I'm back from a technical college whose flying group builds its own camera aircraft. They want a hexacopter frame kit: body, six motor seats and landing gear, without motors, electronics or battery. With the clubs that buy through them I count on 50 kits a year, at no more than 600 euros each.

It is the 800 class: opposite motor axes stand 800 mm apart, for the 15-inch propellers they own. Their motors have M3 holes on 16, 19 or 25 mm circles and push up to 25 N each. The cans, up to 50 mm across, must not be what touches when the frame, without propellers, is pushed level against a wall. Each motor's three leads, plugs included, pass a 10 mm ring and need protection all the way to the middle.

The flight controller has M3 holes on a 30.5 or 45 mm square, fills 55 x 55 x 60 mm and needs a cover. The battery weighs 1 kg, measures up to 160 x 50 x 45 mm and is held by 30 mm straps. Cameras of up to 1.5 kg hang on four rubber buffers in 6 mm holes, on rectangles of 52 x 86, 65 x 114 or 38 x 152 mm, with 250 mm free below.

Take-off mass is 5 kg, of which the frame may take 1.3 kg. It lands on grass at up to 3 g, must stand on a 15 degree slope, and should survive a 50 N knock from the side anywhere on the landing gear. It flies in dry weather, and the pilot must see which end is the front. Without propellers it goes into a rack bay 1,000 mm square and 600 mm high.

Students build and repair it with hand tools. A motor or an arm must come off without taking the middle apart. Neither their workshop nor ours has extraction for carbon or glass dust, so nobody may have to cut or drill those. Otherwise, how and where the pieces are made is open.

# The design

Battery and camera take 2.5 kg of the 5 kg. Motors, propellers and electronics need about 1.2 kg, which leaves the 1.3 kg for the frame. The loads are 25 N up at each seat, 5 x 9.81 x 3 = about 150 N in a landing (75 N of it from battery and camera), and the 50 N knock.

Fifteen inches is 381 mm. Six seats on an 800 mm circle stand 400 mm apart, so the propellers clear each other by 19 mm. The rack bay is wide enough for the arms to stay straight. Folding arms would put six hinges, with their play, in the path of the largest bending moment, and nobody asks for them.

**Holding six round tubes without drilling them**

Each arm is a stock carbon tube, 16 x 14 mm and 375 mm long, bought cut to length. Its outer support in the hub is at radius 93, so full thrust bends it with 25 x 307 = 7.7 N m. With a second moment of area of 1,331 mm4 that is 7,675 x 8 / 1,331 = 46 MPa, far below the 330 MPa I allow. Stiffness decides. At 100 GPa the tube alone lets the seat rise 25 x 307² x (307 + 54) / (3 x 100,000 x 1,331) = 2.1 mm. An aluminium tube of the same size would give 3.0 mm and add 120 g over six arms.

For the hub I consider one block of aluminium. A disc 216 mm across and 19.5 mm thick weighs 1.9 kg before pocketing, and most of it would become paid-for chips. A moulded hub needs a tool that 50 kits a year can't carry at this price. So I use two flat plates with clamps between them as spacers. Each arm has one clamp at radius 39 and one at 93. Over that 54 mm the inner clamp sees 7,675 / 54 = 142 N. With the outer clamp moved in to radius 66 it would be 25 x 334 / 27 = 309 N. At radius 39 neighbouring clamps still stand about 10 mm apart, and the middle stays open for leads.

All 24 clamps share one section, 28 x 20 mm, milled from 6061 flat bar and anodised, with a 16.05 mm bore and two M3 screws 22 mm apart. A 1 mm slit opens one side only. The screw across it grips the tube; the other bears on solid metal and keeps the plates together when the arm is released. The hub clamps are 10 mm thick. The innermost has a 1 mm lip on which the arm stops, and that sets the arm's depth.

Carbon plates would be thinner and lighter, but the dust rule excludes cutting them. I take phenolic laminate, which routs cleanly, and pay in thickness: 3 mm for the lower plate and the tray, 2 mm for the upper plate. Pockets 0.5 mm deep in the lower plate place the hub clamps.

**A motor seat that comes off from below**

The outer pod clamp sits directly under the motor axis, the second 30 mm inboard. A 2 mm guard plate lies on both and a 1.5 mm bridge joins them below. The guard is 61 mm across, so its rim stands 5.5 mm outside a 50 mm can. The motor is screwed only to a 4 mm plate on top, whose four slots cover circles from 16 to 25 mm. The hexagon heads of the two pod screws lie sunk under the motor and can't turn, so two nuts undone from below release motor and plate. Guard, bridge and inner clamp stay and keep the pod level. Two guards are red and mark the front.

The leads drop through the guard's outer window one plug at a time and run inside the arm. Turned HDPE pieces with barbed spigots line both tube ends; their bore is 11.5 mm, or about 11 mm once the barbs are squeezed in. The outer one is closed by a 0.6 mm face that the builder cuts out.

The controller sits on a small deck on four 20 mm nylon standoffs. A vacuum-formed polycarbonate dome covers it, held by three M2 screws in printed posts. One simple forming tool suits 50 a year. Over the corners of the controller about 84 mm is free above the deck.

**Standing on grass with a camera underneath**

The tray hangs 61.5 mm below the lower plate. Hub screws reach 5.5 mm down, so 56 mm is left for a 45 mm battery and a pad over the buffer heads. The tray's underside is 301 mm above the ground.

Vertical legs from the same brackets would stand only 79 mm either side of the middle. With the centre of mass as high as the arms, 378 mm, they tip at 12 degrees. So four 8 x 6 mm carbon struts lean out by 24.5 degrees and put the skids 381 mm apart: atan(190 / 378) = 27 degrees. In a landing each strut takes 37.5 N at 133 mm sideways, or 37.5 x 133 x 4 / 137 = 145 MPa, plus a little from the skid's overhang, and gives by about 5 mm. Foam tips soften the touch; the front pair has red cores.

Each strut stands on the floor of a drilled socket in a milled acetal bracket and is pinched by a cross screw. Below, it is bonded with epoxy into a printed ASA tee, which also holds the 10 x 8 mm skid. At 200 tees a year, printing beats a mould.

**Putting it together and changing pieces**

The brackets go under the lower plate first, then clamps into pockets, then the upper plate with posts and standoffs, and 24 hub screws with locknuts. Arms are built up aside and slid in to their stops; each pod is measured to its radius and levelled before its slit screws are tightened. Deck and tray follow, then struts, skids, foam and dome. To change an arm, the dome comes off and two slit screws are slackened. On two arms the innermost clamp sits turned over. Otherwise its slit screw would lie under a corner of the deck, which would have to come off too. The plates stay bolted.

**Check against the note**

The model doesn't have the changes named below yet: it still has the thin struts with their present brackets, screws, tees and lower plate, and lacks the leads' sleeves.

- Circle and propellers: met, 800 mm with 19 mm between tips.
- Motor holes and cans: met with button heads, which are 1.65 mm high and stay inside the 2 mm guard plate. On the 16 mm circle, cap heads pass the clamp with only 0.16 mm to spare, too little for the tolerances.
- Thrust: met in the arm, at 46 MPa; clamps and plates are to be tested. With their give I estimate nearly 3 mm of lift at the seat, more if the clamps are greasy.
- Leads: met inside the arm, about 11 mm clear, but missed outside it: the short turn from the guard's window into the tube lies open. Before release each lead needs a braided sleeve from the motor to inside the tube; whether all three then still go in has to be tried.
- Controller and cover: met. A board on the 45 mm square shares the deck's screw holes; one on the 30.5 mm square needs spacers if it reaches over the deck's screw heads.
- Battery, straps and buffers: met, with 35 mm slots for the straps and 6 mm holes on all three rectangles. The tray sees about 15 MPa in a landing, and the laminate bears at least 100.
- Room below: met, 301 mm standing and still well over 250 mm with the struts flexed.
- Frame mass: about 1.18 kg by adding up the pieces as they are now. To be added up again with the stronger legs and the leads' sleeves, for which 0.12 kg is left. My own budget was 1.05 kg; the thicker laminate takes part of the difference.
- Landing at 3 g: to be tested. Flat on four tips the struts see about 145 MPa of the 330 I allow, but if one skid touches first I estimate that the tee uses all the stress I allow, so it must be made stronger in any case.
- Side knock: missed at the skid's ends. Midway it is to be tested: each strut takes 25 N at 300 mm, or only 219 MPa, but the brackets' screws under the hub have almost nothing to spare. At a tip the nearer strut takes 50 x 414 / 279 = 74 N, about 650 MPa, above the tube's 550. The thin strut, chosen for its spring, breaks there, perhaps with damage to its joint at the hub. Before release, strut, bracket, screws, tee and the lower plate above them must be made strong enough for those 74 N and for the harder landing on stiffer legs.
- Slope: met, 27 degrees.
- Dry weather: met; nothing is sealed.
- Front: marked by red guards and foam cores, but not shown to be enough. From above a 50 mm can hides about half of its guard. The marks must be tried at flying distance, and enlarged if the pilot can't tell them there.
- Rack bay: met, 861 x 754 x 505 mm.
- Motor and arm changes: met, as above. A leg is harder: it is bonded into one piece, and its brackets must come off first.
- Hand tools: met, with a soldering iron for the threaded inserts. Pods are levelled by eye, since round tubes don't do it.
- Dust: met; all carbon is bought to length and nowhere drilled.
- 50 kits a year: met; no piece needs an injection mould.
- Price: not costed. Stock tube, one clamp section, flat routed plates and a single forming tool serve it, but before release every piece must be priced for 50 kits and the sum held against the 600 euros.

design.py (build123d, millimetres) builds the pieces and their assembly, and ends with product, the parts list, where each made piece names the folder of its shop programs.

FILE: design.py
"""Hexacopter frame the bare kit. Motors, propellers, controller and battery are the buyer's."""
import math

from build123d import *


# Layout
ARMS = 6
MOTOR_R = 400  # all six seats on one circle, level, with their tabs toward the hub
HUB_Z = 378  # the arms' axes above the floor
RED_ARMS = (1, 2)  # the two that point forward
M3, M3_PITCH, M3_HOLE = 3, 0.5, 3.2
M2, M2_PITCH = 2, 0.4
PLATE_T, THIN_T = 2, 1.5
THICK_T = 3  # of the lower plate and the tray, which carry legs and battery
EDGE_R = 2  # on the corners of tray and lower plate
CORNER_R = 1.2  # least inside corner of a routed plate
CARBON_DENSITY = 1.55  # g/cm3

# Arms: standard 16 x 14 carbon tube
ARM_D, ARM_WALL, ARM_L = 16, 1, 375
PLUG_D, PLUG_HEAD, PLUG_EDGE = 17, 4, 0.8
PLUG_FACE = 0.6  # a knock-out: with it cut away, the plug is a bush for the motor's leads and their plugs
BUSH_D, BUSH_HEAD, BUSH_EDGE = 15.5, 1.5, 1  # in the inner end, slim enough to slide through the clamps
SPIGOT_D, SPIGOT_BORE, SPIGOT_L = 13.5, 11.5, 8  # of plug and bush
BARBS, BARB_PITCH, BARB_RAMP, BARB_LAND, BARB_TIGHT = 2, 3.5, 2, 0.3, 0.5

# Slit clamps for standard 16 mm tube
CLAMP_W, CLAMP_H = 28, 20
POD_CLAMP_T = 5.5  # passes between the cap screws of a motor with the 16 mm pattern
HUB_CLAMP_T = 10  # of both clamps in the hub, whose grip carries an arm's whole bending moment
CLAMP_PLAY, SLIT_W = 0.05, 1
CLAMP_PITCH = 22
CLAMP_EYE_D, CLAMP_EYE_AT = 2.2, (7, 7.6)
ROOT_LIP, ROOT_LIP_D = 1, 13.5  # an arm stops on the lip of its innermost clamp
POD_PITCH = 30
ROOT_CLAMP_R, HUB_CLAMP_R = 39, 93
TURNED_ROOTS = (2, 5)  # the arms whose root clamp is turned over, so that its slit screw clears the deck
POD_CLAMPS = (MOTOR_R - POD_PITCH, MOTOR_R)

# Pods
SHAFT_HOLE_D = 9.5
MOTOR_BOLTS = (16, 25)  # M3 slots for the 16, 19 and 25 mm patterns of outrunner motors
LOBES = 8
GUARD_D, GUARD_RIM = 61, 4
GUARD_WINDOW_D, GUARD_WINDOW_AT = 18, 27.5
TAB_W, TAB_SHOULDER, TAB_TIP, TAB_CORNER = 32, 35.5, 48, 3
DIAMOND, DIAMOND_AT, DIAMOND_CORNER = 9, 37, 2
STAR_D, STAR_T, STAR_CORNER = 44, 4, 2.5
SCALLOP_D, SCALLOP_AT = 16, 26.5
HEAD_SEAT_AF, HEAD_SEAT_CORNER, HEAD_SEAT_DEPTH = 5.6, 0.5, 2.8  # holds a pod screw's hexagon under the motor
HEAD_ROOM_W, HEAD_ROOM_CORNER = 6.2, 2  # in the guard plate, for the heads of the motor's own screws
BRIDGE_LOBE_D, BRIDGE_W, BRIDGE_WINDOW, BRIDGE_CORNER = 8, 26, (21, 16), 3

# Hub
HUB_D = 216
NOTCH_MOUTH, NOTCH_FLOOR, NOTCH_AT = 54, 36, 99
RIM_WINDOW_D, RIM_WINDOW_AT, RIM_WINDOW_ANGLES = 20, 89, (30, 150, 210, 330)
LOWER_SLOT, LOWER_SLOT_AT, LOWER_HOLE_D, LOWER_HOLE_PITCH = (20, 4), 78, 4, 37
LOWER_EYE_D, LOWER_WINDOW_D, LOWER_WINDOW_AT = 44, 20, 53
UPPER_EYE_D, UPPER_WINDOW_D, UPPER_WINDOW_AT = 30, 34, 70
KEY_HOLE_D = 4  # over each bracket screw, so that a leg bracket comes off with the hub shut
POCKET_L, POCKET_PLAY, POCKET_CORNER, POCKET_DEPTH = 30.4, 0.2, 1.6, 0.5  # locates a clamp on the lower plate
LOWER_Z = HUB_Z - CLAMP_H / 2 + POCKET_DEPTH - THICK_T
UPPER_Z = HUB_Z + CLAMP_H / 2
TOP_Z = UPPER_Z + PLATE_T

# Controller deck, with the 45 and 30.5 mm patterns of flight controllers
DECK_PITCH, BOARD_PITCH = 45, 30.5
DECK_W, DECK_CORNER, DECK_EYE_D, DECK_SLOT, DECK_SLOT_AT = 64, 6, 20, (22, 4), 26
STANDOFF_H, STANDOFF_AF = 20, 5.5

# Dome
DOME_R, DOME_SKIRT = 104.5, 10
DOME_WALL, DOME_DRAFT, DOME_PLAY = 1, 3, 0.1
DOME_VENT_D = 2  # at the crown
DOME_HOLE_Z = 13
DOME_HOLE_D = 2.8  # wide enough for the tolerances of dome and posts
POST_ANGLES = (105, 225, 345)
TAPE_H, TAPE_T, TAPE_Z = 10, 0.2, 0.5
DOME_LIFT = 120  # clear of the deck and its boards

# Dome post
POST_W, POST_T, POST_H, POST_FILLET = 8, 5, 17, 0.6
POST_FOOT, POST_FOOT_T, POST_SCREW_AT = 18, 3, 9
POST_LUG, POST_LUG_H, POST_LUG_PLAY = 2.4, 1.6, 0.3
POST_INSERT_D, POST_INSERT_L = 3, 4

# Tray
TRAY_TOP = 304
TRAY_L, TRAY_END_W, TRAY_W, TRAY_CHAMFER = 192, 90, 106, 10
EAR_R = 10
TRAY_HOLE_X, TRAY_HOLES = 16.5, ((20, 20), (62.5, 16))  # along the tray, diameter
DAMPER_HOLE_D, DAMPER_HOLES = 6, ((26, 43), (32.5, 57), (19, 76))
STRAP_SLOT, STRAP_SLOT_XS, STRAP_SLOT_Y = (35, 3.5), (37.5, 45.5), 24
END_SLOT, END_SLOT_AT = (18, 4), 76
STRUT_HOLE_D = 11

# Landing gear: standard 8 x 6 and 10 x 8 carbon tube
STRUT_D, SKID_D = 8, 10
LEG_WALL, STRUT_L = 1, 374
STRUT_AT = (79, 67)  # where a strut's axis meets the tray's top
STRUT_LEAN, STRUT_SPLAY = 24.5, 33  # from upright; from the x axis in plan
SKID_L = 550
FOAM_D, FOAM_L, FOAM_EDGE = 25, 60, 1.5
FOAM_TIGHT = 2
GROOVES, GROOVE_PITCH, GROOVE_W, GROOVE_DEPTH = 3, 10.5, 4, 2
TEE_D, TEE_L, TEE_BRANCH_D, TEE_BRANCH_L, TEE_BLEND = 15, 22, 12.5, 30, 2.5
TEE_FLOOR = 9  # above the skid's axis: the strut stops here, in a blind hole that keeps its glue out of the sleeve
GLUE_PLAY, LEAD_IN = 0.2, 0.4
DRILL_POINT = 118

# Leg bracket
BRACKET_T, SOCKET_D, BRACKET_L, BRACKET_POST, BRACKET_BEAM, BRACKET_CORNER, BRACKET_BLEND = 8, 14, 41, 8, 11, 3.2, 2
WINDOW_AT = 7.2  # from the socket's axis
MOUTH_D = 10  # of the socket's lead-in
PINCH_AT = (-14.5, 5.5)
FOOT_SAW_D, FOOT_SAW_RUN, FOOT_SAW_Z = 32, (-12.5, -17.5), -3.7  # the slit runs through the whole beam
WINDOW_SAW_D, WINDOW_SAW_OFF, WINDOW_SAW_TOP = 14, 2.3, 30  # and up the socket's flank, sawn from the window
INSERT_D, INSERT_L, INSERT_HOLE = 4, 5, 8
TRAY_SCREW_AT, BRACKET_SCREWS = -37, (-47.5, -9.5)  # along the bracket
FLANGE_W, FLANGE_T, FLANGE_END = 16, 6, 5  # spreads a leg's moment over the lower plate

# M3 screws: ISO 7380 button heads, plain and with a collar, and ISO 4017 hexagon heads
CLAMP_SCREW_L, BRACKET_SCREW_L, PINCH_SCREW_L, POST_SCREW_L, SHORT_SCREW_L = 30, 16, 14, 10, 8
HEAD_D, HEAD_H, HEAD_RIM, HEAD_TOP_D, KEY_AF, KEY_DEPTH = 5.7, 1.65, 0.3, 2.6, 2, 1.1
COLLAR_D, COLLAR_T = 6.9, 0.7
HEX_AF, HEX_HEAD_H = 5.5, 2

# M3 nuts with a nylon insert: ISO 10511, and the same with a flange in place of a loose washer
NUT_HEX_H, NUT_H, NUT_COLLAR_D = 2.4, 4, 5.2
NUT_FLANGE_D, NUT_FLANGE_T, FLANGE_NUT_HEX_H, FLANGE_NUT_H = 8, 0.8, 3, 4.3

# Dome screws: ISO 7045 M2
PAN_L, PAN_D, PAN_H, PAN_EDGE, PAN_CROSS = 6, 4, 1.6, 0.9, (2, 0.5, 1)
PAN_OUT = 8  # from tight to clear of the dome


def sin(degrees):
    return math.sin(math.radians(degrees))


def cos(degrees):
    return math.cos(math.radians(degrees))


def tan(degrees):
    return math.tan(math.radians(degrees))


# Sizes that follow from those above
ARM_ANGLES = [360 / ARMS * k for k in range(ARMS)]
ARM_START = ROOT_CLAMP_R - HUB_CLAMP_T / 2 + ROOT_LIP + BUSH_HEAD
HUB_CLAMPS = (ROOT_CLAMP_R, HUB_CLAMP_R)
CORNERS = [(1, 1), (-1, 1), (-1, -1), (1, -1)]
BRACKET_H = LOWER_Z - TRAY_TOP
SKID_Z = FOAM_D / 2
STRUT_RUN = (TRAY_TOP - SKID_Z) / cos(STRUT_LEAN)  # from the tray to the skid's axis
SKID_X = STRUT_AT[0] + STRUT_RUN * sin(STRUT_LEAN) * cos(STRUT_SPLAY)
TEE_Y = STRUT_AT[1] + STRUT_RUN * sin(STRUT_LEAN) * sin(STRUT_SPLAY)
TEE_SKEW = math.degrees(math.asin(sin(STRUT_LEAN) * sin(STRUT_SPLAY)))
SOCKET_DEPTH = TEE_FLOOR + STRUT_L - STRUT_RUN  # the strut reaches into the flange, and stands on the socket's floor


def skirt_r(z, radius=DOME_R):
    """The radius of the dome's skirt at z above its rim."""
    return radius / cos(DOME_DRAFT) + (DOME_SKIRT - z) * tan(DOME_DRAFT)


POST_R = skirt_r(DOME_HOLE_Z, DOME_R - DOME_WALL)  # a post's face, at its insert


def skirt_screw(radius):
    """A dome screw's axis at that radius: square to the skirt, with z outward."""
    return Pos(radius, 0, DOME_HOLE_Z) * Rot(0, 90 - DOME_DRAFT, 0)


def mirrored(x, y):
    return [(sx * x, sy * y) for sx, sy in CORNERS]


def along_bracket(s):
    """The point in plan that lies s outward of a strut's axis, along its bracket."""
    return STRUT_AT[0] + s * cos(STRUT_SPLAY), STRUT_AT[1] + s * sin(STRUT_SPLAY)


def clamp_holes(radii):
    return [(r, side * CLAMP_PITCH / 2) for r in radii for side in (1, -1)]


def hub_holes():
    return [Rot(0, 0, angle) * Pos(*hole) for angle in ARM_ANGLES for hole in clamp_holes(HUB_CLAMPS)]


def bracket_holes():
    return [spot for s in BRACKET_SCREWS for spot in mirrored(*along_bracket(s))]


def spigot_outline():
    """(r, z) along the outside of a spigot, from its tip to the head at z = 0."""
    root, crest = SPIGOT_D / 2, (ARM_D + BARB_TIGHT) / 2 - ARM_WALL
    barb = [(root, 0), (crest, BARB_RAMP), (crest, BARB_RAMP + BARB_LAND), (root, BARB_RAMP + BARB_LAND + crest - root)]
    return [(r, z + k * BARB_PITCH - SPIGOT_L) for k in range(BARBS) for r, z in barb] + [(root, 0)]


def hexagon(across_flats, corner=0):
    with BuildSketch() as outline:
        RegularPolygon(across_flats / 2, 6, major_radius=False)
        if corner:
            fillet(vertices(), corner)
    return outline.sketch


def blind_hole(diameter, depth):
    """What a drill takes out below z = 0: the full diameter to that depth, and its point."""
    with BuildPart() as hole:
        with BuildSketch(Plane.XZ):
            Polygon((0, diameter), (0, -depth - point_length(diameter)), (diameter / 2, -depth), (diameter / 2, diameter), align=None)
        revolve(axis=Axis.Z)
    return hole.part


def point_length(diameter):
    return diameter / 2 / tan(DRILL_POINT / 2)


def clamp_pockets():
    with BuildSketch() as pockets:
        for radius in HUB_CLAMPS:
            with PolarLocations(radius, ARMS):
                RectangleRounded(HUB_CLAMP_T + POCKET_PLAY, POCKET_L, POCKET_CORNER)
    return pockets.sketch


def head_seats():
    with BuildSketch() as seats:
        with Locations(clamp_holes((0,))):
            add(hexagon(HEAD_SEAT_AF, HEAD_SEAT_CORNER))
    return seats.sketch


def make_lower_plate():
    with BuildPart() as plate:
        with BuildSketch():
            Circle(HUB_D / 2)
            with PolarLocations(0, 2):
                Polygon((-NOTCH_FLOOR / 2, NOTCH_AT), (NOTCH_FLOOR / 2, NOTCH_AT), (NOTCH_MOUTH / 2, HUB_D / 2), (-NOTCH_MOUTH / 2, HUB_D / 2), align=None, mode=Mode.SUBTRACT)
            fillet([v for v in vertices() if abs(v.Y) > 1], EDGE_R)
            Circle(LOWER_EYE_D / 2, mode=Mode.SUBTRACT)
            with PolarLocations(LOWER_WINDOW_AT, ARMS, start_angle=180 / ARMS):
                Circle(LOWER_WINDOW_D / 2, mode=Mode.SUBTRACT)
            with Locations([Rot(0, 0, angle) * Pos(RIM_WINDOW_AT, 0) for angle in RIM_WINDOW_ANGLES]):
                Circle(RIM_WINDOW_D / 2, mode=Mode.SUBTRACT)
            with Locations((0, LOWER_SLOT_AT), (0, -LOWER_SLOT_AT)):
                SlotOverall(*LOWER_SLOT, mode=Mode.SUBTRACT)
        extrude(amount=THICK_T)
        with BuildSketch(Plane.XY.offset(THICK_T)):
            add(clamp_pockets())
        extrude(amount=-POCKET_DEPTH, mode=Mode.SUBTRACT)
        with Locations(mirrored(LOWER_HOLE_PITCH / 2, LOWER_SLOT_AT)):
            Hole(LOWER_HOLE_D / 2)
        with Locations(hub_holes(), bracket_holes()):
            Hole(M3_HOLE / 2)
    return plate.part


def make_upper_plate():
    posts = [Rot(0, 0, angle) * Pos(POST_R, 0) for angle in POST_ANGLES]
    with BuildPart() as plate:
        with BuildSketch():
            Circle(HUB_D / 2)
            Circle(UPPER_EYE_D / 2, mode=Mode.SUBTRACT)
            with PolarLocations(UPPER_WINDOW_AT, ARMS, start_angle=180 / ARMS):
                Circle(UPPER_WINDOW_D / 2, mode=Mode.SUBTRACT)
            with Locations([post * Pos(POST_LUG / 2 - POST_FOOT, 0) for post in posts]):
                SlotCenterToCenter(POST_W, POST_LUG + 2 * POST_LUG_PLAY, rotation=90, mode=Mode.SUBTRACT)
        extrude(amount=PLATE_T)
        with Locations(hub_holes(), mirrored(DECK_PITCH / 2, DECK_PITCH / 2), [post * Pos(-POST_SCREW_AT, 0) for post in posts]):
            Hole(M3_HOLE / 2)
        with Locations(bracket_holes()):
            Hole(KEY_HOLE_D / 2)
    return plate.part


def make_guard_plate():
    with BuildSketch() as window:
        with Locations((GUARD_WINDOW_AT, 0)):
            Circle(GUARD_WINDOW_D / 2)
        Circle(GUARD_D / 2 - GUARD_RIM, mode=Mode.INTERSECT)
        fillet([v for v in vertices() if abs(v.Y) > 1], CORNER_R)
    with BuildSketch() as head_room:
        for angle in (45, -45):
            SlotCenterToCenter(max(MOTOR_BOLTS), HEAD_ROOM_W, rotation=angle)
        fillet(vertices().sort_by_distance((0, 0))[:4], HEAD_ROOM_CORNER)
    with BuildPart() as plate:
        with BuildSketch():
            Circle(GUARD_D / 2)
            Polygon((0, TAB_W / 2), (-TAB_SHOULDER, TAB_W / 2), (-TAB_TIP, 0), (-TAB_SHOULDER, -TAB_W / 2), (0, -TAB_W / 2), align=None)
            fillet([v for v in vertices() if v.X < 0], TAB_CORNER)
            with PolarLocations(0, LOBES - 1, start_angle=360 / LOBES - 180, angular_range=360 - 360 / LOBES):
                add(window.sketch, mode=Mode.SUBTRACT)
            with Locations((-DIAMOND_AT, 0)):
                RectangleRounded(DIAMOND, DIAMOND, DIAMOND_CORNER, rotation=45, mode=Mode.SUBTRACT)
            add(head_room.sketch, mode=Mode.SUBTRACT)
        extrude(amount=PLATE_T)
        with Locations(clamp_holes((0, -POD_PITCH))):
            Hole(M3_HOLE / 2)
    return plate.part


def make_motor_plate():
    """A motor is screwed to this plate alone, over the heads of its two pod screws; with two nuts undone they lift off together."""
    near, far = (d / 2 for d in MOTOR_BOLTS)
    with BuildPart() as plate:
        with BuildSketch():
            Circle(STAR_D / 2)
            with PolarLocations(SCALLOP_AT, LOBES):
                Circle(SCALLOP_D / 2, mode=Mode.SUBTRACT)
            fillet(vertices(), STAR_CORNER)
            Circle(SHAFT_HOLE_D / 2, mode=Mode.SUBTRACT)
            with PolarLocations((near + far) / 2, 4, start_angle=45):
                SlotCenterToCenter(far - near, M3_HOLE, mode=Mode.SUBTRACT)
        extrude(amount=STAR_T)
        with BuildSketch(Plane.XY.offset(STAR_T)):
            add(head_seats())
        extrude(amount=-HEAD_SEAT_DEPTH, mode=Mode.SUBTRACT)
        with Locations(clamp_holes((0,))):
            Hole(M3_HOLE / 2)
    return plate.part


def make_pod_bridge():
    with BuildPart() as plate:
        with BuildSketch():
            Rectangle(POD_PITCH + POD_CLAMP_T, BRIDGE_W)
            with GridLocations(POD_PITCH, CLAMP_PITCH, 2, 2):
                Circle(BRIDGE_LOBE_D / 2)
            fillet(vertices(), CORNER_R)
            RectangleRounded(*BRIDGE_WINDOW, BRIDGE_CORNER, mode=Mode.SUBTRACT)
        extrude(amount=THIN_T)
        with GridLocations(POD_PITCH, CLAMP_PITCH, 2, 2):
            Hole(M3_HOLE / 2)
    return plate.part


def make_deck():
    with BuildPart() as plate:
        with BuildSketch():
            RectangleRounded(DECK_W, DECK_W, DECK_CORNER)
            Circle(DECK_EYE_D / 2, mode=Mode.SUBTRACT)
            with PolarLocations(DECK_SLOT_AT, 4):
                SlotOverall(*DECK_SLOT, rotation=90, mode=Mode.SUBTRACT)
        extrude(amount=THIN_T)
        with Locations(mirrored(DECK_PITCH / 2, DECK_PITCH / 2), mirrored(BOARD_PITCH / 2, BOARD_PITCH / 2)):
            Hole(M3_HOLE / 2)
    return plate.part


def make_tray():
    x, y = STRUT_AT
    ear_back = (x + EAR_R * sin(STRUT_SPLAY), y - EAR_R * cos(STRUT_SPLAY))
    with BuildPart() as plate:
        with BuildSketch():
            with BuildLine():
                Polyline((0, 0), (0, TRAY_L / 2), (TRAY_END_W / 2 - TRAY_CHAMFER, TRAY_L / 2), (TRAY_END_W / 2, TRAY_L / 2 - TRAY_CHAMFER), (TRAY_END_W / 2, y + EAR_R), (x, y + EAR_R))
                ThreePointArc((x, y + EAR_R), (x + EAR_R, y), ear_back)
                Polyline(ear_back, (TRAY_W / 2, ear_back[1] - (ear_back[0] - TRAY_W / 2) * tan(STRUT_SPLAY)), (TRAY_W / 2, 0), (0, 0))
            make_face()
            fillet([v for v in vertices() if 0 < v.X < x - EAR_R and v.Y > 0], EDGE_R)
            mirror(about=Plane.YZ)
            mirror(about=Plane.XZ)
            for along, diameter in TRAY_HOLES:
                with Locations(mirrored(TRAY_HOLE_X, along)):
                    Circle(diameter / 2, mode=Mode.SUBTRACT)
            with Locations([spot for across in STRAP_SLOT_XS for spot in mirrored(across, STRAP_SLOT_Y)]):
                SlotOverall(*STRAP_SLOT, rotation=90, mode=Mode.SUBTRACT)
            with Locations((0, END_SLOT_AT), (0, -END_SLOT_AT)):
                SlotOverall(*END_SLOT, mode=Mode.SUBTRACT)
        extrude(amount=THICK_T)
        with Locations(mirrored(*along_bracket(THICK_T / 2 * tan(STRUT_LEAN)))):
            Hole(STRUT_HOLE_D / 2)
        with Locations([spot for hole in DAMPER_HOLES for spot in mirrored(*hole)]):
            Hole(DAMPER_HOLE_D / 2)
        with Locations(mirrored(*along_bracket(TRAY_SCREW_AT))):
            Hole(M3_HOLE / 2)
    return plate.part


def tube(diameter, wall, length):
    with BuildPart() as piece:
        with BuildSketch():
            Circle(diameter / 2)
            Circle(diameter / 2 - wall, mode=Mode.SUBTRACT)
        extrude(amount=length)
    return piece.part


def make_arm():
    return tube(ARM_D, ARM_WALL, ARM_L)


def make_strut():
    return tube(STRUT_D, LEG_WALL, STRUT_L)


def make_skid():
    return tube(SKID_D, LEG_WALL, SKID_L)


def make_arm_plug():
    floor = PLUG_HEAD - PLUG_FACE
    with BuildPart() as plug:
        with BuildSketch(Plane.XZ):
            Polygon(*spigot_outline(), (PLUG_D / 2, 0), (PLUG_D / 2, PLUG_HEAD), (0, PLUG_HEAD), (0, floor), (SPIGOT_BORE / 2, floor), (SPIGOT_BORE / 2, -SPIGOT_L), align=None)
            fillet(vertices().sort_by_distance((PLUG_D / 2, PLUG_HEAD))[0], PLUG_EDGE)
        revolve(axis=Axis.Z)
    return plug.part


def make_arm_bush():
    """Keeps the motor's leads off the tube's sawn edge."""
    with BuildPart() as bush:
        with BuildSketch(Plane.XZ):
            Polygon(*spigot_outline(), (BUSH_D / 2, 0), (BUSH_D / 2, BUSH_HEAD), (SPIGOT_BORE / 2, BUSH_HEAD), (SPIGOT_BORE / 2, -SPIGOT_L), align=None)
            fillet(vertices().sort_by_distance((SPIGOT_BORE / 2, BUSH_HEAD))[0], BUSH_EDGE)
        revolve(axis=Axis.Z)
    return bush.part


def slit_clamp(thickness, lip=0):
    """The tube comes in from +z, the screws from +y; the one at +x crosses the slit."""
    bore = (ARM_D + CLAMP_PLAY) / 2
    with BuildPart() as clamp:
        with BuildSketch():
            Rectangle(CLAMP_W, CLAMP_H)
            Circle(ROOT_LIP_D / 2 if lip else bore, mode=Mode.SUBTRACT)
            with Locations(mirrored(*CLAMP_EYE_AT)):
                Circle(CLAMP_EYE_D / 2, mode=Mode.SUBTRACT)
        extrude(amount=thickness / 2, both=True)
        with Locations((0, 0, thickness / 2)):
            CounterSinkHole(bore, bore + LEAD_IN, thickness - lip, 90)
        with Locations(Plane.ZX.offset(CLAMP_H / 2)), GridLocations(0, CLAMP_PITCH, 1, 2):
            CounterSinkHole(M3_HOLE / 2, M3_HOLE / 2 + LEAD_IN, CLAMP_H, 90)
        Box(CLAMP_W, SLIT_W, thickness, align=(Align.MIN, Align.CENTER, Align.CENTER), mode=Mode.SUBTRACT)
    return clamp.part


def make_pod_clamp():
    return slit_clamp(POD_CLAMP_T)


def make_hub_clamp():
    return slit_clamp(HUB_CLAMP_T)


def make_root_clamp():
    return slit_clamp(HUB_CLAMP_T, ROOT_LIP)


def dome_solid(radius, foot=0):
    """A half ball on a drafted skirt, from z = foot upward."""
    shoulder = (radius * cos(DOME_DRAFT), DOME_SKIRT + radius * sin(DOME_DRAFT))
    with BuildPart() as solid:
        with BuildSketch(Plane.XZ):
            with BuildLine():
                Polyline((0, DOME_SKIRT + radius), (0, foot), (skirt_r(foot, radius), foot), shoulder)
                CenterArc((0, DOME_SKIRT), radius, DOME_DRAFT, 90 - DOME_DRAFT)
            make_face()
        revolve(axis=Axis.Z)
    return solid.part


def make_dome():
    with BuildPart() as dome:
        add(dome_solid(DOME_R))
        add(dome_solid(DOME_R - DOME_WALL), mode=Mode.SUBTRACT)
        with Locations([Rot(0, 0, angle) * skirt_screw(skirt_r(DOME_HOLE_Z)) for angle in POST_ANGLES]):
            Hole(DOME_HOLE_D / 2, DOME_HOLE_D)
        Hole(DOME_VENT_D / 2)
    return dome.part


def make_tape():
    low, high = TAPE_Z, TAPE_Z + TAPE_H
    with BuildPart() as tape:
        with BuildSketch(Plane.XZ):
            Polygon((skirt_r(low), low), (skirt_r(low) + TAPE_T, low), (skirt_r(high) + TAPE_T, high), (skirt_r(high), high), align=None)
        revolve(axis=Axis.Z)
    return tape.part


def make_dome_post():
    """Its face follows the skirt, which a screw draws against it; the lug under its foot keeps it square."""
    with BuildPart() as post:
        with BuildSketch(Plane.XZ):
            with Locations((-POST_FOOT, 0)):
                Rectangle(POST_FOOT + POST_T, POST_FOOT_T, align=Align.MIN)
                Rectangle(POST_LUG, POST_LUG_H, align=(Align.MIN, Align.MAX))
            Rectangle(2 * POST_T, POST_H, align=(Align.CENTER, Align.MIN))
            fillet(vertices().sort_by_distance((-POST_T, POST_FOOT_T))[0], POST_FILLET)
        extrude(amount=POST_W / 2, both=True)
        with Locations((-POST_R, 0, DOME_PLAY)):
            add(dome_solid(DOME_R - DOME_WALL, foot=-POST_H), mode=Mode.INTERSECT)
        with Locations((0, 0, DOME_PLAY)), Locations(skirt_screw(0)):
            Hole(POST_INSERT_D / 2, POST_T + LEAD_IN)
        with Locations((-POST_SCREW_AT, 0)):
            Hole(M3_HOLE / 2)
    return post.part


def bracket_window():
    """Seen from the bracket's side: x outward, y up."""
    post, slope, edge = BRACKET_POST - BRACKET_L, tan(STRUT_LEAN), WINDOW_AT / cos(STRUT_LEAN)
    with BuildSketch() as window:
        Polygon((post, BRACKET_BEAM), (-edge - BRACKET_BEAM * slope, BRACKET_BEAM), (post, (-post - edge) / slope), align=None)
        fillet(vertices(), BRACKET_CORNER)
    return window.sketch


def slit_paths():
    """The ways of the two saws' centres, as (x, z): along the foot; and in the window, along the beam and up the socket."""
    low, flank = BRACKET_BEAM + WINDOW_SAW_OFF, -(WINDOW_AT + WINDOW_SAW_OFF) / cos(STRUT_LEAN)
    return ([(x, FOOT_SAW_Z) for x in FOOT_SAW_RUN],
            [(BRACKET_POST - BRACKET_L + WINDOW_SAW_D / 2 + SLIT_W, low), *((flank - z * tan(STRUT_LEAN), z) for z in (low, WINDOW_SAW_TOP))])


def make_leg_bracket():
    """The origin is where the strut leaves its foot; x points outward."""
    socket = Plane(origin=(0, 0, 0), x_dir=(0, 1, 0), z_dir=(-sin(STRUT_LEAN), 0, cos(STRUT_LEAN)))
    neck, (inner, outer) = BRACKET_H - FLANGE_T, BRACKET_SCREWS
    flange_at, flange_l = ((inner + outer) / 2, 0, neck), outer - inner + 2 * FLANGE_END
    upward = (Align.CENTER, Align.CENTER, Align.MIN)
    with BuildPart() as bracket:
        with BuildSketch(socket):
            Circle(SOCKET_D / 2)
        extrude(amount=2 * BRACKET_H, both=True)
        with BuildSketch(Plane.XZ):
            Polygon((-BRACKET_L, -neck), (neck * tan(STRUT_LEAN), -neck), (-neck * tan(STRUT_LEAN), neck), (-BRACKET_L, neck), align=None)
        extrude(amount=BRACKET_T / 2, both=True)
        split(bisect_by=Plane.XY)
        split(bisect_by=Plane.XY.offset(neck), keep=Keep.BOTTOM)
        with Locations(flange_at):
            Box(flange_l, 2 * FLANGE_W, FLANGE_T, align=upward)
        under_flange = faces().filter_by(Plane.XY).sort_by(Axis.Z)[1].inner_wires()[0].edges()
        along_socket = [e for e in edges().filter_by(Axis(socket.origin, socket.z_dir)) if abs(abs(e.center().Y) - BRACKET_T / 2) < 0.01]
        fillet([*under_flange, *along_socket], BRACKET_BLEND)
        Box(4 * BRACKET_L, FLANGE_W, BRACKET_H, align=upward, mode=Mode.INTERSECT)
        with BuildSketch(Plane.XZ):
            add(bracket_window())
        extrude(amount=FLANGE_W, both=True, mode=Mode.SUBTRACT)
        with Locations(socket.reverse()):
            add(blind_hole(STRUT_D + CLAMP_PLAY, SOCKET_DEPTH), mode=Mode.SUBTRACT)
        Cone(MOUTH_D / 2, 0, MOUTH_D / 2, align=upward, mode=Mode.SUBTRACT)
        with BuildSketch(Plane.XZ):
            for path, saw in zip(slit_paths(), (FOOT_SAW_D, WINDOW_SAW_D)):
                for start, end in zip(path, path[1:]):
                    SlotCenterPoint((Vector(start) + Vector(end)) / 2, end, saw)
        extrude(amount=SLIT_W / 2, both=True, mode=Mode.SUBTRACT)
        with Locations(Plane.XZ), Locations(PINCH_AT):
            Hole(M3_HOLE / 2)
        with Locations((inner, 0, BRACKET_H), (outer, 0, BRACKET_H)):
            Hole(M3_HOLE / 2, FLANGE_T)
        with Locations(Pos(TRAY_SCREW_AT, 0) * Rot(180, 0, 0)):
            CounterSinkHole(INSERT_D / 2, INSERT_D / 2 + LEAD_IN, INSERT_HOLE, 90)
    return bracket.part


def make_tee():
    """The branch runs along z; the sleeve for the skid is skewed from y."""
    sleeve = Plane(origin=(0, 0, 0), x_dir=(0, -sin(TEE_SKEW), -cos(TEE_SKEW)), z_dir=(0, cos(TEE_SKEW), -sin(TEE_SKEW)))
    skid_bore, strut_bore = SKID_D + GLUE_PLAY, STRUT_D + GLUE_PLAY
    with BuildPart() as tee:
        with BuildSketch(sleeve):
            Circle(TEE_D / 2)
        extrude(amount=TEE_L / 2, both=True)
        with BuildSketch():
            Circle(TEE_BRANCH_D / 2)
        extrude(amount=TEE_BRANCH_L)
        fillet(edges().filter_by(GeomType.BSPLINE), TEE_BLEND)
        with Locations(sleeve.offset(TEE_L / 2), sleeve.reverse().offset(TEE_L / 2)):
            CounterSinkHole(skid_bore / 2, skid_bore / 2 + LEAD_IN, TEE_L, 90)
        with Locations((0, 0, TEE_BRANCH_L)):
            CounterSinkHole(strut_bore / 2, strut_bore / 2 + LEAD_IN, TEE_BRANCH_L - TEE_FLOOR, 90)
            add(blind_hole(strut_bore, TEE_BRANCH_L - TEE_FLOOR), mode=Mode.SUBTRACT)
    return tee.part


def make_foam_tip():
    with BuildPart() as tip:
        with BuildSketch(Plane.XZ):
            with Locations(((SKID_D - FOAM_TIGHT) / 2, 0)):
                Rectangle((FOAM_D - SKID_D + FOAM_TIGHT) / 2, FOAM_L, align=(Align.MIN, Align.MIN))
            fillet(vertices().group_by(Axis.X)[-1], FOAM_EDGE)
            with Locations((FOAM_D / 2, FOAM_L / 2)), GridLocations(0, GROOVE_PITCH, 1, GROOVES):
                Rectangle(2 * GROOVE_DEPTH, GROOVE_W, mode=Mode.SUBTRACT)
        revolve(axis=Axis.Z)
    return tip.part


def make_screw(length, collar=False):
    with BuildPart() as screw:
        with BuildSketch(Plane.XZ):
            with BuildLine():
                Polyline((HEAD_TOP_D / 2, HEAD_H), (0, HEAD_H), (0, -length), (M3 / 2, -length), (M3 / 2, 0), (HEAD_D / 2, 0), (HEAD_D / 2, HEAD_RIM))
                RadiusArc((HEAD_D / 2, HEAD_RIM), (HEAD_TOP_D / 2, HEAD_H), -HEAD_D / 2)
            make_face()
            if collar:
                Rectangle(COLLAR_D / 2, COLLAR_T, align=Align.MIN)
        revolve(axis=Axis.Z)
        with BuildSketch(Plane.XY.offset(HEAD_H)):
            add(hexagon(KEY_AF))
        extrude(amount=-KEY_DEPTH, mode=Mode.SUBTRACT)
    return screw.part


def make_pod_screw():
    with BuildPart() as screw:
        with BuildSketch():
            add(hexagon(HEX_AF))
        extrude(amount=HEX_HEAD_H)
        Cylinder(M3 / 2, CLAMP_SCREW_L, align=(Align.CENTER, Align.CENTER, Align.MAX))
    return screw.part


def make_nut(flange=False):
    with BuildPart() as nut:
        with BuildSketch():
            add(hexagon(HEX_AF))
        extrude(amount=FLANGE_NUT_HEX_H if flange else NUT_HEX_H)
        with BuildSketch():
            Circle(NUT_COLLAR_D / 2)
        extrude(amount=FLANGE_NUT_H if flange else NUT_H)
        if flange:
            Cylinder(NUT_FLANGE_D / 2, NUT_FLANGE_T, align=(Align.CENTER, Align.CENTER, Align.MIN))
        Hole(M3 / 2)
    return nut.part


def make_pan_screw():
    span, width, depth = PAN_CROSS
    with BuildPart() as screw:
        Cylinder(PAN_D / 2, PAN_H, align=(Align.CENTER, Align.CENTER, Align.MIN))
        fillet(edges().sort_by(Axis.Z)[-1], PAN_EDGE)
        Cylinder(M2 / 2, PAN_L, align=(Align.CENTER, Align.CENTER, Align.MAX))
        with BuildSketch(Plane.XY.offset(PAN_H)):
            Rectangle(span, width)
            Rectangle(width, span)
        extrude(amount=-depth, mode=Mode.SUBTRACT)
    return screw.part


def make_insert(thread, diameter, length):
    with BuildPart() as insert:
        Cylinder(diameter / 2, length, align=(Align.CENTER, Align.CENTER, Align.MAX))
        Hole(thread / 2)
    return insert.part


def make_standoff():
    with BuildPart() as standoff:
        with BuildSketch():
            RegularPolygon(STANDOFF_AF / 2, 6, major_radius=False)
        extrude(amount=STANDOFF_H)
        Hole(M3 / 2)
    return standoff.part

if __name__ == "__main__":
    lower_plate, upper_plate, deck, tray = make_lower_plate(), make_upper_plate(), make_deck(), make_tray()
    arm, plug, bush = make_arm(), make_arm_plug(), make_arm_bush()
    root_clamp, hub_clamp, pod_clamp = make_root_clamp(), make_hub_clamp(), make_pod_clamp()
    guard, motor_plate, bridge = make_guard_plate(), make_motor_plate(), make_pod_bridge()
    dome, tape, post = make_dome(), make_tape(), make_dome_post()
    bracket, strut, tee, skid, foam = make_leg_bracket(), make_strut(), make_tee(), make_skid(), make_foam_tip()
    clamp_screw, post_screw, short_screw = map(make_screw, (CLAMP_SCREW_L, POST_SCREW_L, SHORT_SCREW_L))
    bracket_screw, pinch_screw, tray_screw = (make_screw(length, collar=True) for length in (BRACKET_SCREW_L, PINCH_SCREW_L, SHORT_SCREW_L))
    pod_screw, pan_screw, nut, flange_nut, standoff = make_pod_screw(), make_pan_screw(), make_nut(), make_nut(flange=True), make_standoff()
    insert, post_insert = make_insert(M3, INSERT_D, INSERT_L), make_insert(M2, POST_INSERT_D, POST_INSERT_L)

    over = Rot(180, 0, 0)
    outward, inward = Rot(0, 90, 0), Rot(0, -90, 0)  # z along the arm
    across = Plane.YZ.location  # z along the arm, y up
    arms = [Rot(0, 0, angle) * Pos(0, 0, HUB_Z) for angle in ARM_ANGLES]
    pods = [at * Pos(MOTOR_R, 0, CLAMP_H / 2) for at in arms]
    hub_bolts = [at * Pos(*hole) for at in arms for hole in clamp_holes(HUB_CLAMPS)]
    tab_bolts, motor_bolts = ([at * Pos(*hole) for at in arms for hole in clamp_holes([r])] for r in POD_CLAMPS)
    over_pod, under_pod, under_hub = CLAMP_H / 2 + PLATE_T, -CLAMP_H / 2 - THIN_T, LOWER_Z - HUB_Z
    posts = [Rot(0, 0, angle) * Pos(POST_R, 0, TOP_Z) for angle in POST_ANGLES]
    dome_screws = [at * Pos(0, 0, DOME_PLAY) * skirt_screw(0) for at in posts]
    deck_feet = [Pos(*spot, TOP_Z) for spot in mirrored(DECK_PITCH / 2, DECK_PITCH / 2)]
    headings = [Vector(sx * cos(STRUT_SPLAY), sy * sin(STRUT_SPLAY), 0) for sx, sy in CORNERS]
    brackets = [Plane((*spot, TRAY_TOP), way, (0, 0, 1)).location for spot, way in zip(mirrored(*STRUT_AT), headings)]
    flange_bolts = [at * Pos(s, 0, BRACKET_H) for at in brackets for s in BRACKET_SCREWS]
    pinches = [at * Pos(PINCH_AT[0], 0, PINCH_AT[1]) * Rot(-90 * sx * sy, 0, 0) for at, (sx, sy) in zip(brackets, CORNERS)]
    rises = [Vector(0, 0, cos(STRUT_LEAN)) - way * sin(STRUT_LEAN) for way in headings]
    tees = [Plane((*spot, SKID_Z), Vector(0, spot[1], 0).cross(rise), rise).location for spot, rise in zip(mirrored(SKID_X, TEE_Y), rises)]
    tips = [Plane((sx * SKID_X, sy * SKID_L / 2, SKID_Z), at.x_axis.direction, (0, -sy, 0)).location for at, (sx, sy) in zip(tees, CORNERS)]

    assembly = Compound(children=[
        Pos(0, 0, LOWER_Z) * lower_plate,  # Lower plate-1
        Pos(0, 0, UPPER_Z) * upper_plate,  # Upper plate-1
        *[at * Pos(ARM_START, 0) * outward * arm for at in arms],  # Arm
        *[at * Pos(ARM_START + ARM_L, 0) * outward * plug for at in arms],  # Arm plug
        *[at * Pos(ARM_START, 0) * inward * bush for at in arms],  # Arm bush
        *[at * Pos(ROOT_CLAMP_R, 0) * across * Rot(0, 0, 180 if k in TURNED_ROOTS else 0) * root_clamp for k, at in enumerate(arms)],  # Root clamp
        *[at * Pos(HUB_CLAMP_R, 0) * across * hub_clamp for at in arms],  # Hub clamp
        *[at * Pos(r, 0) * Rot(0, 0, 180) * across * pod_clamp for at in arms for r in POD_CLAMPS],  # Pod clamp
        *[at * guard for k, at in enumerate(pods) if k not in RED_ARMS],  # Guard plate
        *[pods[k] * guard for k in RED_ARMS],  # Red guard plate
        *[at * Pos(0, 0, PLATE_T) * motor_plate for at in pods],  # Motor plate
        *[at * Pos(MOTOR_R - POD_PITCH / 2, 0, under_pod) * bridge for at in arms],  # Pod bridge
        *[at * Pos(0, 0, TOP_Z - HUB_Z) * clamp_screw for at in hub_bolts],  # Hub screw
        *[at * Pos(0, 0, under_hub) * over * flange_nut for at in hub_bolts],  # Hub nut
        *[at * Pos(0, 0, over_pod) * clamp_screw for at in tab_bolts],  # Tab screw
        *[at * Pos(0, 0, under_pod) * over * flange_nut for at in tab_bolts],  # Tab nut
        *[at * Pos(0, 0, over_pod + STAR_T - HEAD_SEAT_DEPTH) * pod_screw for at in motor_bolts],  # Pod screw
        *[at * Pos(0, 0, under_pod) * over * flange_nut for at in motor_bolts],  # Pod nut
        Pos(0, 0, TOP_Z + DOME_PLAY) * dome,  # Dome-1
        Pos(0, 0, TOP_Z + DOME_PLAY) * tape,  # Rim tape-1
        *[at * post for at in posts],  # Dome post
        *[at * Pos(-POST_SCREW_AT, 0, POST_FOOT_T) * post_screw for at in posts],  # Post screw
        *[at * Pos(-POST_SCREW_AT, 0, -PLATE_T) * over * nut for at in posts],  # Post nut
        *[at * post_insert for at in dome_screws],  # Post insert
        *[at * Pos(0, 0, DOME_WALL) * pan_screw for at in dome_screws],  # Dome screw
        *[at * standoff for at in deck_feet],  # Standoff
        *[at * Pos(0, 0, -PLATE_T) * over * short_screw for at in deck_feet],  # Standoff screw
        Pos(0, 0, TOP_Z + STANDOFF_H) * deck,  # Deck-1
        *[at * Pos(0, 0, STANDOFF_H + THIN_T) * short_screw for at in deck_feet],  # Deck screw
        *[at * bracket for at in brackets],  # Leg bracket
        *[at * Pos(0, 0, THICK_T) * bracket_screw for at in flange_bolts],  # Bracket screw
        *[at * Pos(0, 0, -FLANGE_T) * over * flange_nut for at in flange_bolts],  # Bracket nut
        *[at * Pos(TRAY_SCREW_AT, 0) * over * insert for at in brackets],  # Foot insert
        Pos(0, 0, TRAY_TOP - THICK_T) * tray,  # Tray-1
        *[at * Pos(TRAY_SCREW_AT, 0, -THICK_T) * over * tray_screw for at in brackets],  # Tray screw
        *[at * Pos(0, 0, BRACKET_T / 2) * pinch_screw for at in pinches],  # Pinch screw
        *[at * Pos(0, 0, -BRACKET_T / 2) * over * flange_nut for at in pinches],  # Pinch nut
        *[at * Pos(0, 0, TEE_FLOOR) * strut for at in tees],  # Strut
        *[at * tee for at in tees],  # Tee
        *[at * skid for at in tips[:2]],  # Skid
        *[at * foam for at in tips[:2]],  # Front foam tip
        *[at * foam for at in tips[2:]],  # Rear foam tip
    ])

    UP, DOWN = [0, 0, 1], [0, 0, -1]

    def copies(name, count, group=0):
        """The names of one group of count copies."""
        return [f"{name}-{group * count + k + 1}" for k in range(count)]

    def put(names, way, travel):
        return {"put": names, "from": list(way), "travel": travel}

    dark_guards, red_guards = iter(copies("Guard plate", ARMS - len(RED_ARMS))), iter(copies("Red guard plate", len(RED_ARMS)))
    guards = [next(red_guards if k in RED_ARMS else dark_guards) for k in range(ARMS)]
    foam_tips = copies("Front foam tip", 2) + copies("Rear foam tip", 2)
    skids = ["Skid-1", "Skid-2", "Skid-2", "Skid-1"]  # at each corner
    screwed_in = {f"dome screw {k + 1}": 0 for k in range(3)}
    screwed_out = {name: 360 * PAN_OUT / M2_PITCH for name in screwed_in}

    def arm_group(k):
        """The clamps slide on before the plug. A buyer's motor goes on with its plate and the two pod screws."""
        way = arms[k].x_axis.direction
        return {"group": f"arm {k + 1}", "steps": [
            {"put": [f"Arm-{k + 1}"]},
            put([f"Arm bush-{k + 1}"], -way, 30),
            put(copies("Pod clamp", 2, k), way, 60),
            put([f"Arm plug-{k + 1}"], way, 30),
            put([guards[k]], UP, 20),
            put(copies("Tab screw", 2, k), UP, 40),
            put([f"Pod bridge-{k + 1}"], DOWN, 20),
            put(copies("Tab nut", 2, k), DOWN, 15),
            put([f"Motor plate-{k + 1}"], UP, 20),
            put(copies("Pod screw", 2, k), UP, 40),
            put(copies("Pod nut", 2, k), DOWN, 15)]}

    def bracket_group(k):
        side = pinches[k].z_axis.direction
        return {"group": f"bracket {k + 1}", "steps": [
            {"put": [f"Leg bracket-{k + 1}"]},
            put([f"Foot insert-{k + 1}"], DOWN, 15),
            put([f"Pinch screw-{k + 1}"], side, 25),
            put([f"Pinch nut-{k + 1}"], -side, 15)]}

    def bracket_steps(k):
        """Each nut is held under the flange with a spanner, and its screw driven from above."""
        return [put([f"@bracket {k + 1}"], DOWN, 20), put(copies("Bracket nut", 2, k), pinches[k].z_axis.direction, 20), put(copies("Bracket screw", 2, k), UP, 20)]

    def post_group(k):
        return {"group": f"post {k + 1}", "steps": [{"put": [f"Dome post-{k + 1}"]}, put([f"Post insert-{k + 1}"], dome_screws[k].z_axis.direction, 10)]}

    def leg_group(k):
        return {"group": f"leg {k + 1}", "steps": [{"put": [f"Strut-{k + 1}"]}, put([f"Tee-{k + 1}"], -rises[k], 35)]}

    def laminate(folder, finish="#26272a plastic"):
        return {"folder": folder, "material": "phenolic laminate", "finish": finish}

    def carbon(diameter, wall, length):
        """Stock tube, ground on the outside to h9 and bought cut to length; it is nowhere drilled."""
        return {"bought": f"roll-wrapped carbon fibre tube {diameter} x {diameter - 2 * wall}, {length} long", "material": "carbon fibre", "finish": "#26272a plastic",
                "grams": round(CARBON_DENSITY * math.pi * (diameter - wall) * wall * length / 1000, 1)}

    def anodised(folder):
        return {"folder": folder, "material": "aluminium 6061-T6", "finish": "black anodised"}

    def printed(folder):
        return {"folder": folder, "material": "ASA", "finish": "black plastic"}

    def barbed(folder):
        return {"folder": folder, "material": "HDPE", "finish": "black plastic", "flexible": True}  # the spigot's wall of 1 mm gives as the barbs go in

    def screws(length, finish="blackened steel", standard="ISO7380"):
        return {"bought": f"{standard} M3x{length}", "material": "bolt steel 23MnB4", "finish": finish}

    def threaded(length, male=False):
        return [{"male": male, "d": M3, "pitch": M3_PITCH, "from": [0, 0, 0], "to": [0, 0, -length if male else length]}]

    def collar_screws(length):
        return {"bought": f"button head screw with collar M3 x {length}, ISO 7380-2", "material": "bolt steel 23MnB4", "finish": "blackened steel", "threads": threaded(length, male=True)}

    product = {
        "name": "Hexacopter frame E800, bare kit",
        "yearly": 50,
        "pieces": {
            "Lower plate": laminate("lower_plate"),
            "Upper plate": laminate("upper_plate"),
            "Guard plate": laminate("guard_plate", "#3c3c3f plastic"),
            "Red guard plate": laminate("guard_plate", "#d0222c plastic"),
            "Motor plate": laminate("motor_plate", "#3c3c3f plastic"),
            "Pod bridge": laminate("pod_bridge"),
            "Deck": laminate("deck"),
            "Tray": laminate("tray"),
            "Arm": carbon(ARM_D, ARM_WALL, ARM_L),
            "Strut": carbon(STRUT_D, LEG_WALL, STRUT_L),
            "Skid": carbon(SKID_D, LEG_WALL, SKID_L),
            "Arm plug": barbed("arm_plug"),
            "Arm bush": barbed("arm_bush"),
            "Root clamp": anodised("root_clamp"),
            "Hub clamp": anodised("hub_clamp"),
            "Pod clamp": anodised("pod_clamp"),
            "Dome": {"folder": "dome", "material": "PC", "finish": "#eef0f4 plastic"},
            "Dome post": printed("dome_post"),
            "Leg bracket": {"folder": "leg_bracket", "material": "acetal (POM)", "finish": "black plastic"},
            "Tee": printed("tee"),
            # with a red or yellow core that shows in grooves and ends
            "Front foam tip": {"folder": "foam_tip", "material": "foam", "finish": "black foam", "inside": "#d8202c foam"},
            "Rear foam tip": {"folder": "foam_tip", "material": "foam", "finish": "black foam", "inside": "#e6d820 foam"},
            "Rim tape": {"bought": "self-adhesive vinyl tape 10 x 0.2", "material": "PVC", "finish": "#e0141e plastic", "grams": 2},
            "Standoff": {"bought": "nylon hexagon standoff M3 x 20, female at both ends", "material": "PA6", "finish": "black plastic", "grams": 0.5, "threads": threaded(STANDOFF_H)},
            "Hub screw": screws(CLAMP_SCREW_L),  # tightened to 900 N; the pods' screws to 500 N
            "Tab screw": screws(CLAMP_SCREW_L, "#8c7a50 paint"),
            "Pod screw": screws(CLAMP_SCREW_L, "#8c7a50 paint", "ISO4017"),  # held by its seat, so that its nut is tightened from below with the motor on
            "Pinch screw": collar_screws(PINCH_SCREW_L),  # tightened to 200 N, which grips the strut with 160 N; a landing bears on the socket's floor
            "Bracket screw": collar_screws(BRACKET_SCREW_L),  # tightened to 500 N
            "Post screw": screws(POST_SCREW_L),
            **{name: screws(SHORT_SCREW_L) for name in ("Standoff screw", "Deck screw")},  # the nylon threads lock them
            # Tray and dome screws have a locking patch to DIN 267-28, since liquid threadlocker attacks the plastics
            "Tray screw": collar_screws(SHORT_SCREW_L),
            "Dome screw": {"bought": f"ISO7045 M2x{PAN_L}", "finish": "blackened steel"},
            "Post nut": {"bought": "ISO10511 M3", "finish": "blackened steel"},
            **{name: {"bought": "flange nut M3 with nylon insert, like DIN 6926", "material": "bolt steel 23MnB4", "finish": "blackened steel", "threads": threaded(FLANGE_NUT_H)}
               for name in ("Hub nut", "Tab nut", "Pod nut", "Bracket nut", "Pinch nut")},
            "Foot insert": {"bought": f"INSERT M3x{INSERT_L}"},
            "Post insert": {"bought": f"INSERT M2x{POST_INSERT_L}"},
        },
        "bodies": {"frame": ["Lower plate-1"], "dome": ["Dome-1", "Rim tape-1"], **{name: [copy] for name, copy in zip(screwed_in, copies("Dome screw", 3))}},
        "joins": [
            *[[name, f"Arm-{k + 1}", "clamp"] for k in range(ARMS) for name in (f"Root clamp-{k + 1}", f"Hub clamp-{k + 1}", *copies("Pod clamp", 2, k))],
            *[[f"{name}-{k + 1}", f"Arm-{k + 1}", "press"] for k in range(ARMS) for name in ("Arm plug", "Arm bush")],
            # The inserts are melted in, and hold by their knurls
            *[[f"Foot insert-{k + 1}", f"Leg bracket-{k + 1}", "press"] for k in range(4)],
            *[[f"Post insert-{k + 1}", f"Dome post-{k + 1}", "press"] for k in range(3)],
            *[[f"Strut-{k + 1}", f"Leg bracket-{k + 1}", "clamp"] for k in range(4)],
            # Two struts, two tees and a skid are bonded with epoxy into one leg. It is changed whole: with its brackets off, the struts spring out of the tray
            *[[f"Tee-{k + 1}", name, "glue"] for k in range(4) for name in (f"Strut-{k + 1}", skids[k])],
            *[[tip, name, "press"] for tip, name in zip(foam_tips, skids)],
            ["Rim tape-1", "Dome-1", "glue"],
        ],
        "joints": [
            *[{"name": name, "type": "screw", "on": "frame", "moves": name, "at": list(at.position), "axis": list(at.z_axis.direction), "pitch": M2_PITCH,
               "range": [0, screwed_out[name]], "comes_out": True} for name, at in zip(screwed_in, dome_screws)],
            # With its screws out the dome only lies on the plate, and lifts right off with no guide and no upper end
            {"name": "dome", "type": "slide", "on": "frame", "moves": "dome", "at": [0, 0, TOP_Z], "axis": UP, "range": [0, DOME_LIFT], "loose": True, "after": screwed_out}],
        "stops": [{"joint": "dome", "at": 0, "between": ["Dome-1", "Upper plate-1"]}],
        "order": [
            {"put": ["Lower plate-1"]},
            *[bracket_group(k) for k in range(4)],
            *[step for k in range(4) for step in bracket_steps(k)],
            put(copies("Root clamp", ARMS) + copies("Hub clamp", ARMS), UP, 20),  # into their pockets
            {"group": "top", "steps": [
                {"put": ["Upper plate-1"]},
                *[post_group(k) for k in range(3)],
                *[put([f"@post {k + 1}"], UP, 20) for k in range(3)],
                put(copies("Post screw", 3), UP, 30),
                put(copies("Post nut", 3), DOWN, 15),
                put(copies("Standoff", 4), UP, 20),
                put(copies("Standoff screw", 4), DOWN, 20)]},
            put(["@top"], UP, 40),
            put(copies("Hub screw", 4 * ARMS), UP, 60),
            put(copies("Hub nut", 4 * ARMS), DOWN, 80),  # those at the slits stay slack until each arm is at its stop and its pod level
            *[arm_group(k) for k in range(ARMS)],
            *[put([f"@arm {k + 1}"], arms[k].x_axis.direction, 100) for k in range(ARMS)],
            put(["Deck-1"], UP, 20),
            put(copies("Deck screw", 4), UP, 20),
            put(["Tray-1"], DOWN, 20),
            put(copies("Tray screw", 4), DOWN, 20),
            *[leg_group(k) for k in range(4)],
            *[put([f"@leg {k + 1}"], -rises[k], 80) for k in range(4)],
            put(copies("Skid", 2), (0, 1, 0), SKID_L),  # dry to a sleeve's length short of its place, then wetted and pushed home
            put(foam_tips[:2], (0, 1, 0), 80),
            put(foam_tips[2:], (0, -1, 0), 80),
            {"group": "cover", "steps": [{"put": ["Dome-1"]}, {"put": ["Rim tape-1"], "in_place": "wound"}]},
            put(["@cover"], UP, DOME_LIFT),
            *[put([f"Dome screw-{k + 1}"], dome_screws[k].z_axis.direction, 15) for k in range(3)],
        ],
        "show": [{"move": screwed_out, "seconds": 1}, {"move": {"dome": DOME_LIFT}, "seconds": 2}, {"move": {"dome": DOME_LIFT}, "seconds": 0.5},
                 {"move": {"dome": 0}, "seconds": 2}, {"move": screwed_in, "seconds": 1}],
        "tools": [{"on": "Tray-1", "at": [0, 0, TRAY_TOP - THICK_T], "payload_kg": 1.5}],
        "carries": [{"on": ["Tray-1"], "newtons": 25}],  # a 1 kg battery and that payload
        # The kit is sold without drives, boards or cables; a motor's leads go down its guard's outer window, through plug, tube and bush (11.5 clear) and on through the hub's windows.
        "spec": {
            "grams": 1050,
            "size": [2 * MOTOR_R + GUARD_D, None, TOP_Z + DOME_SKIRT + DOME_R],
            "mates": [["Deck-1", f"holes {BOARD_PITCH}"], ["Deck-1", f"holes {DECK_PITCH}"]],
            "loads": [{"on": "Motor plate-1", "newtons": 25, "way": UP},  # a rotor at full thrust
                      {"on": "Upper plate-1", "newtons": 150, "way": DOWN},  # 5 kg landing at 3 g
                      {"on": "Tray-1", "newtons": 75, "way": DOWN},  # battery and payload in that landing
                      {"on": "Skid-1", "newtons": 50, "way": [1, 0, 0]}],  # a knock from the side
        },
    }
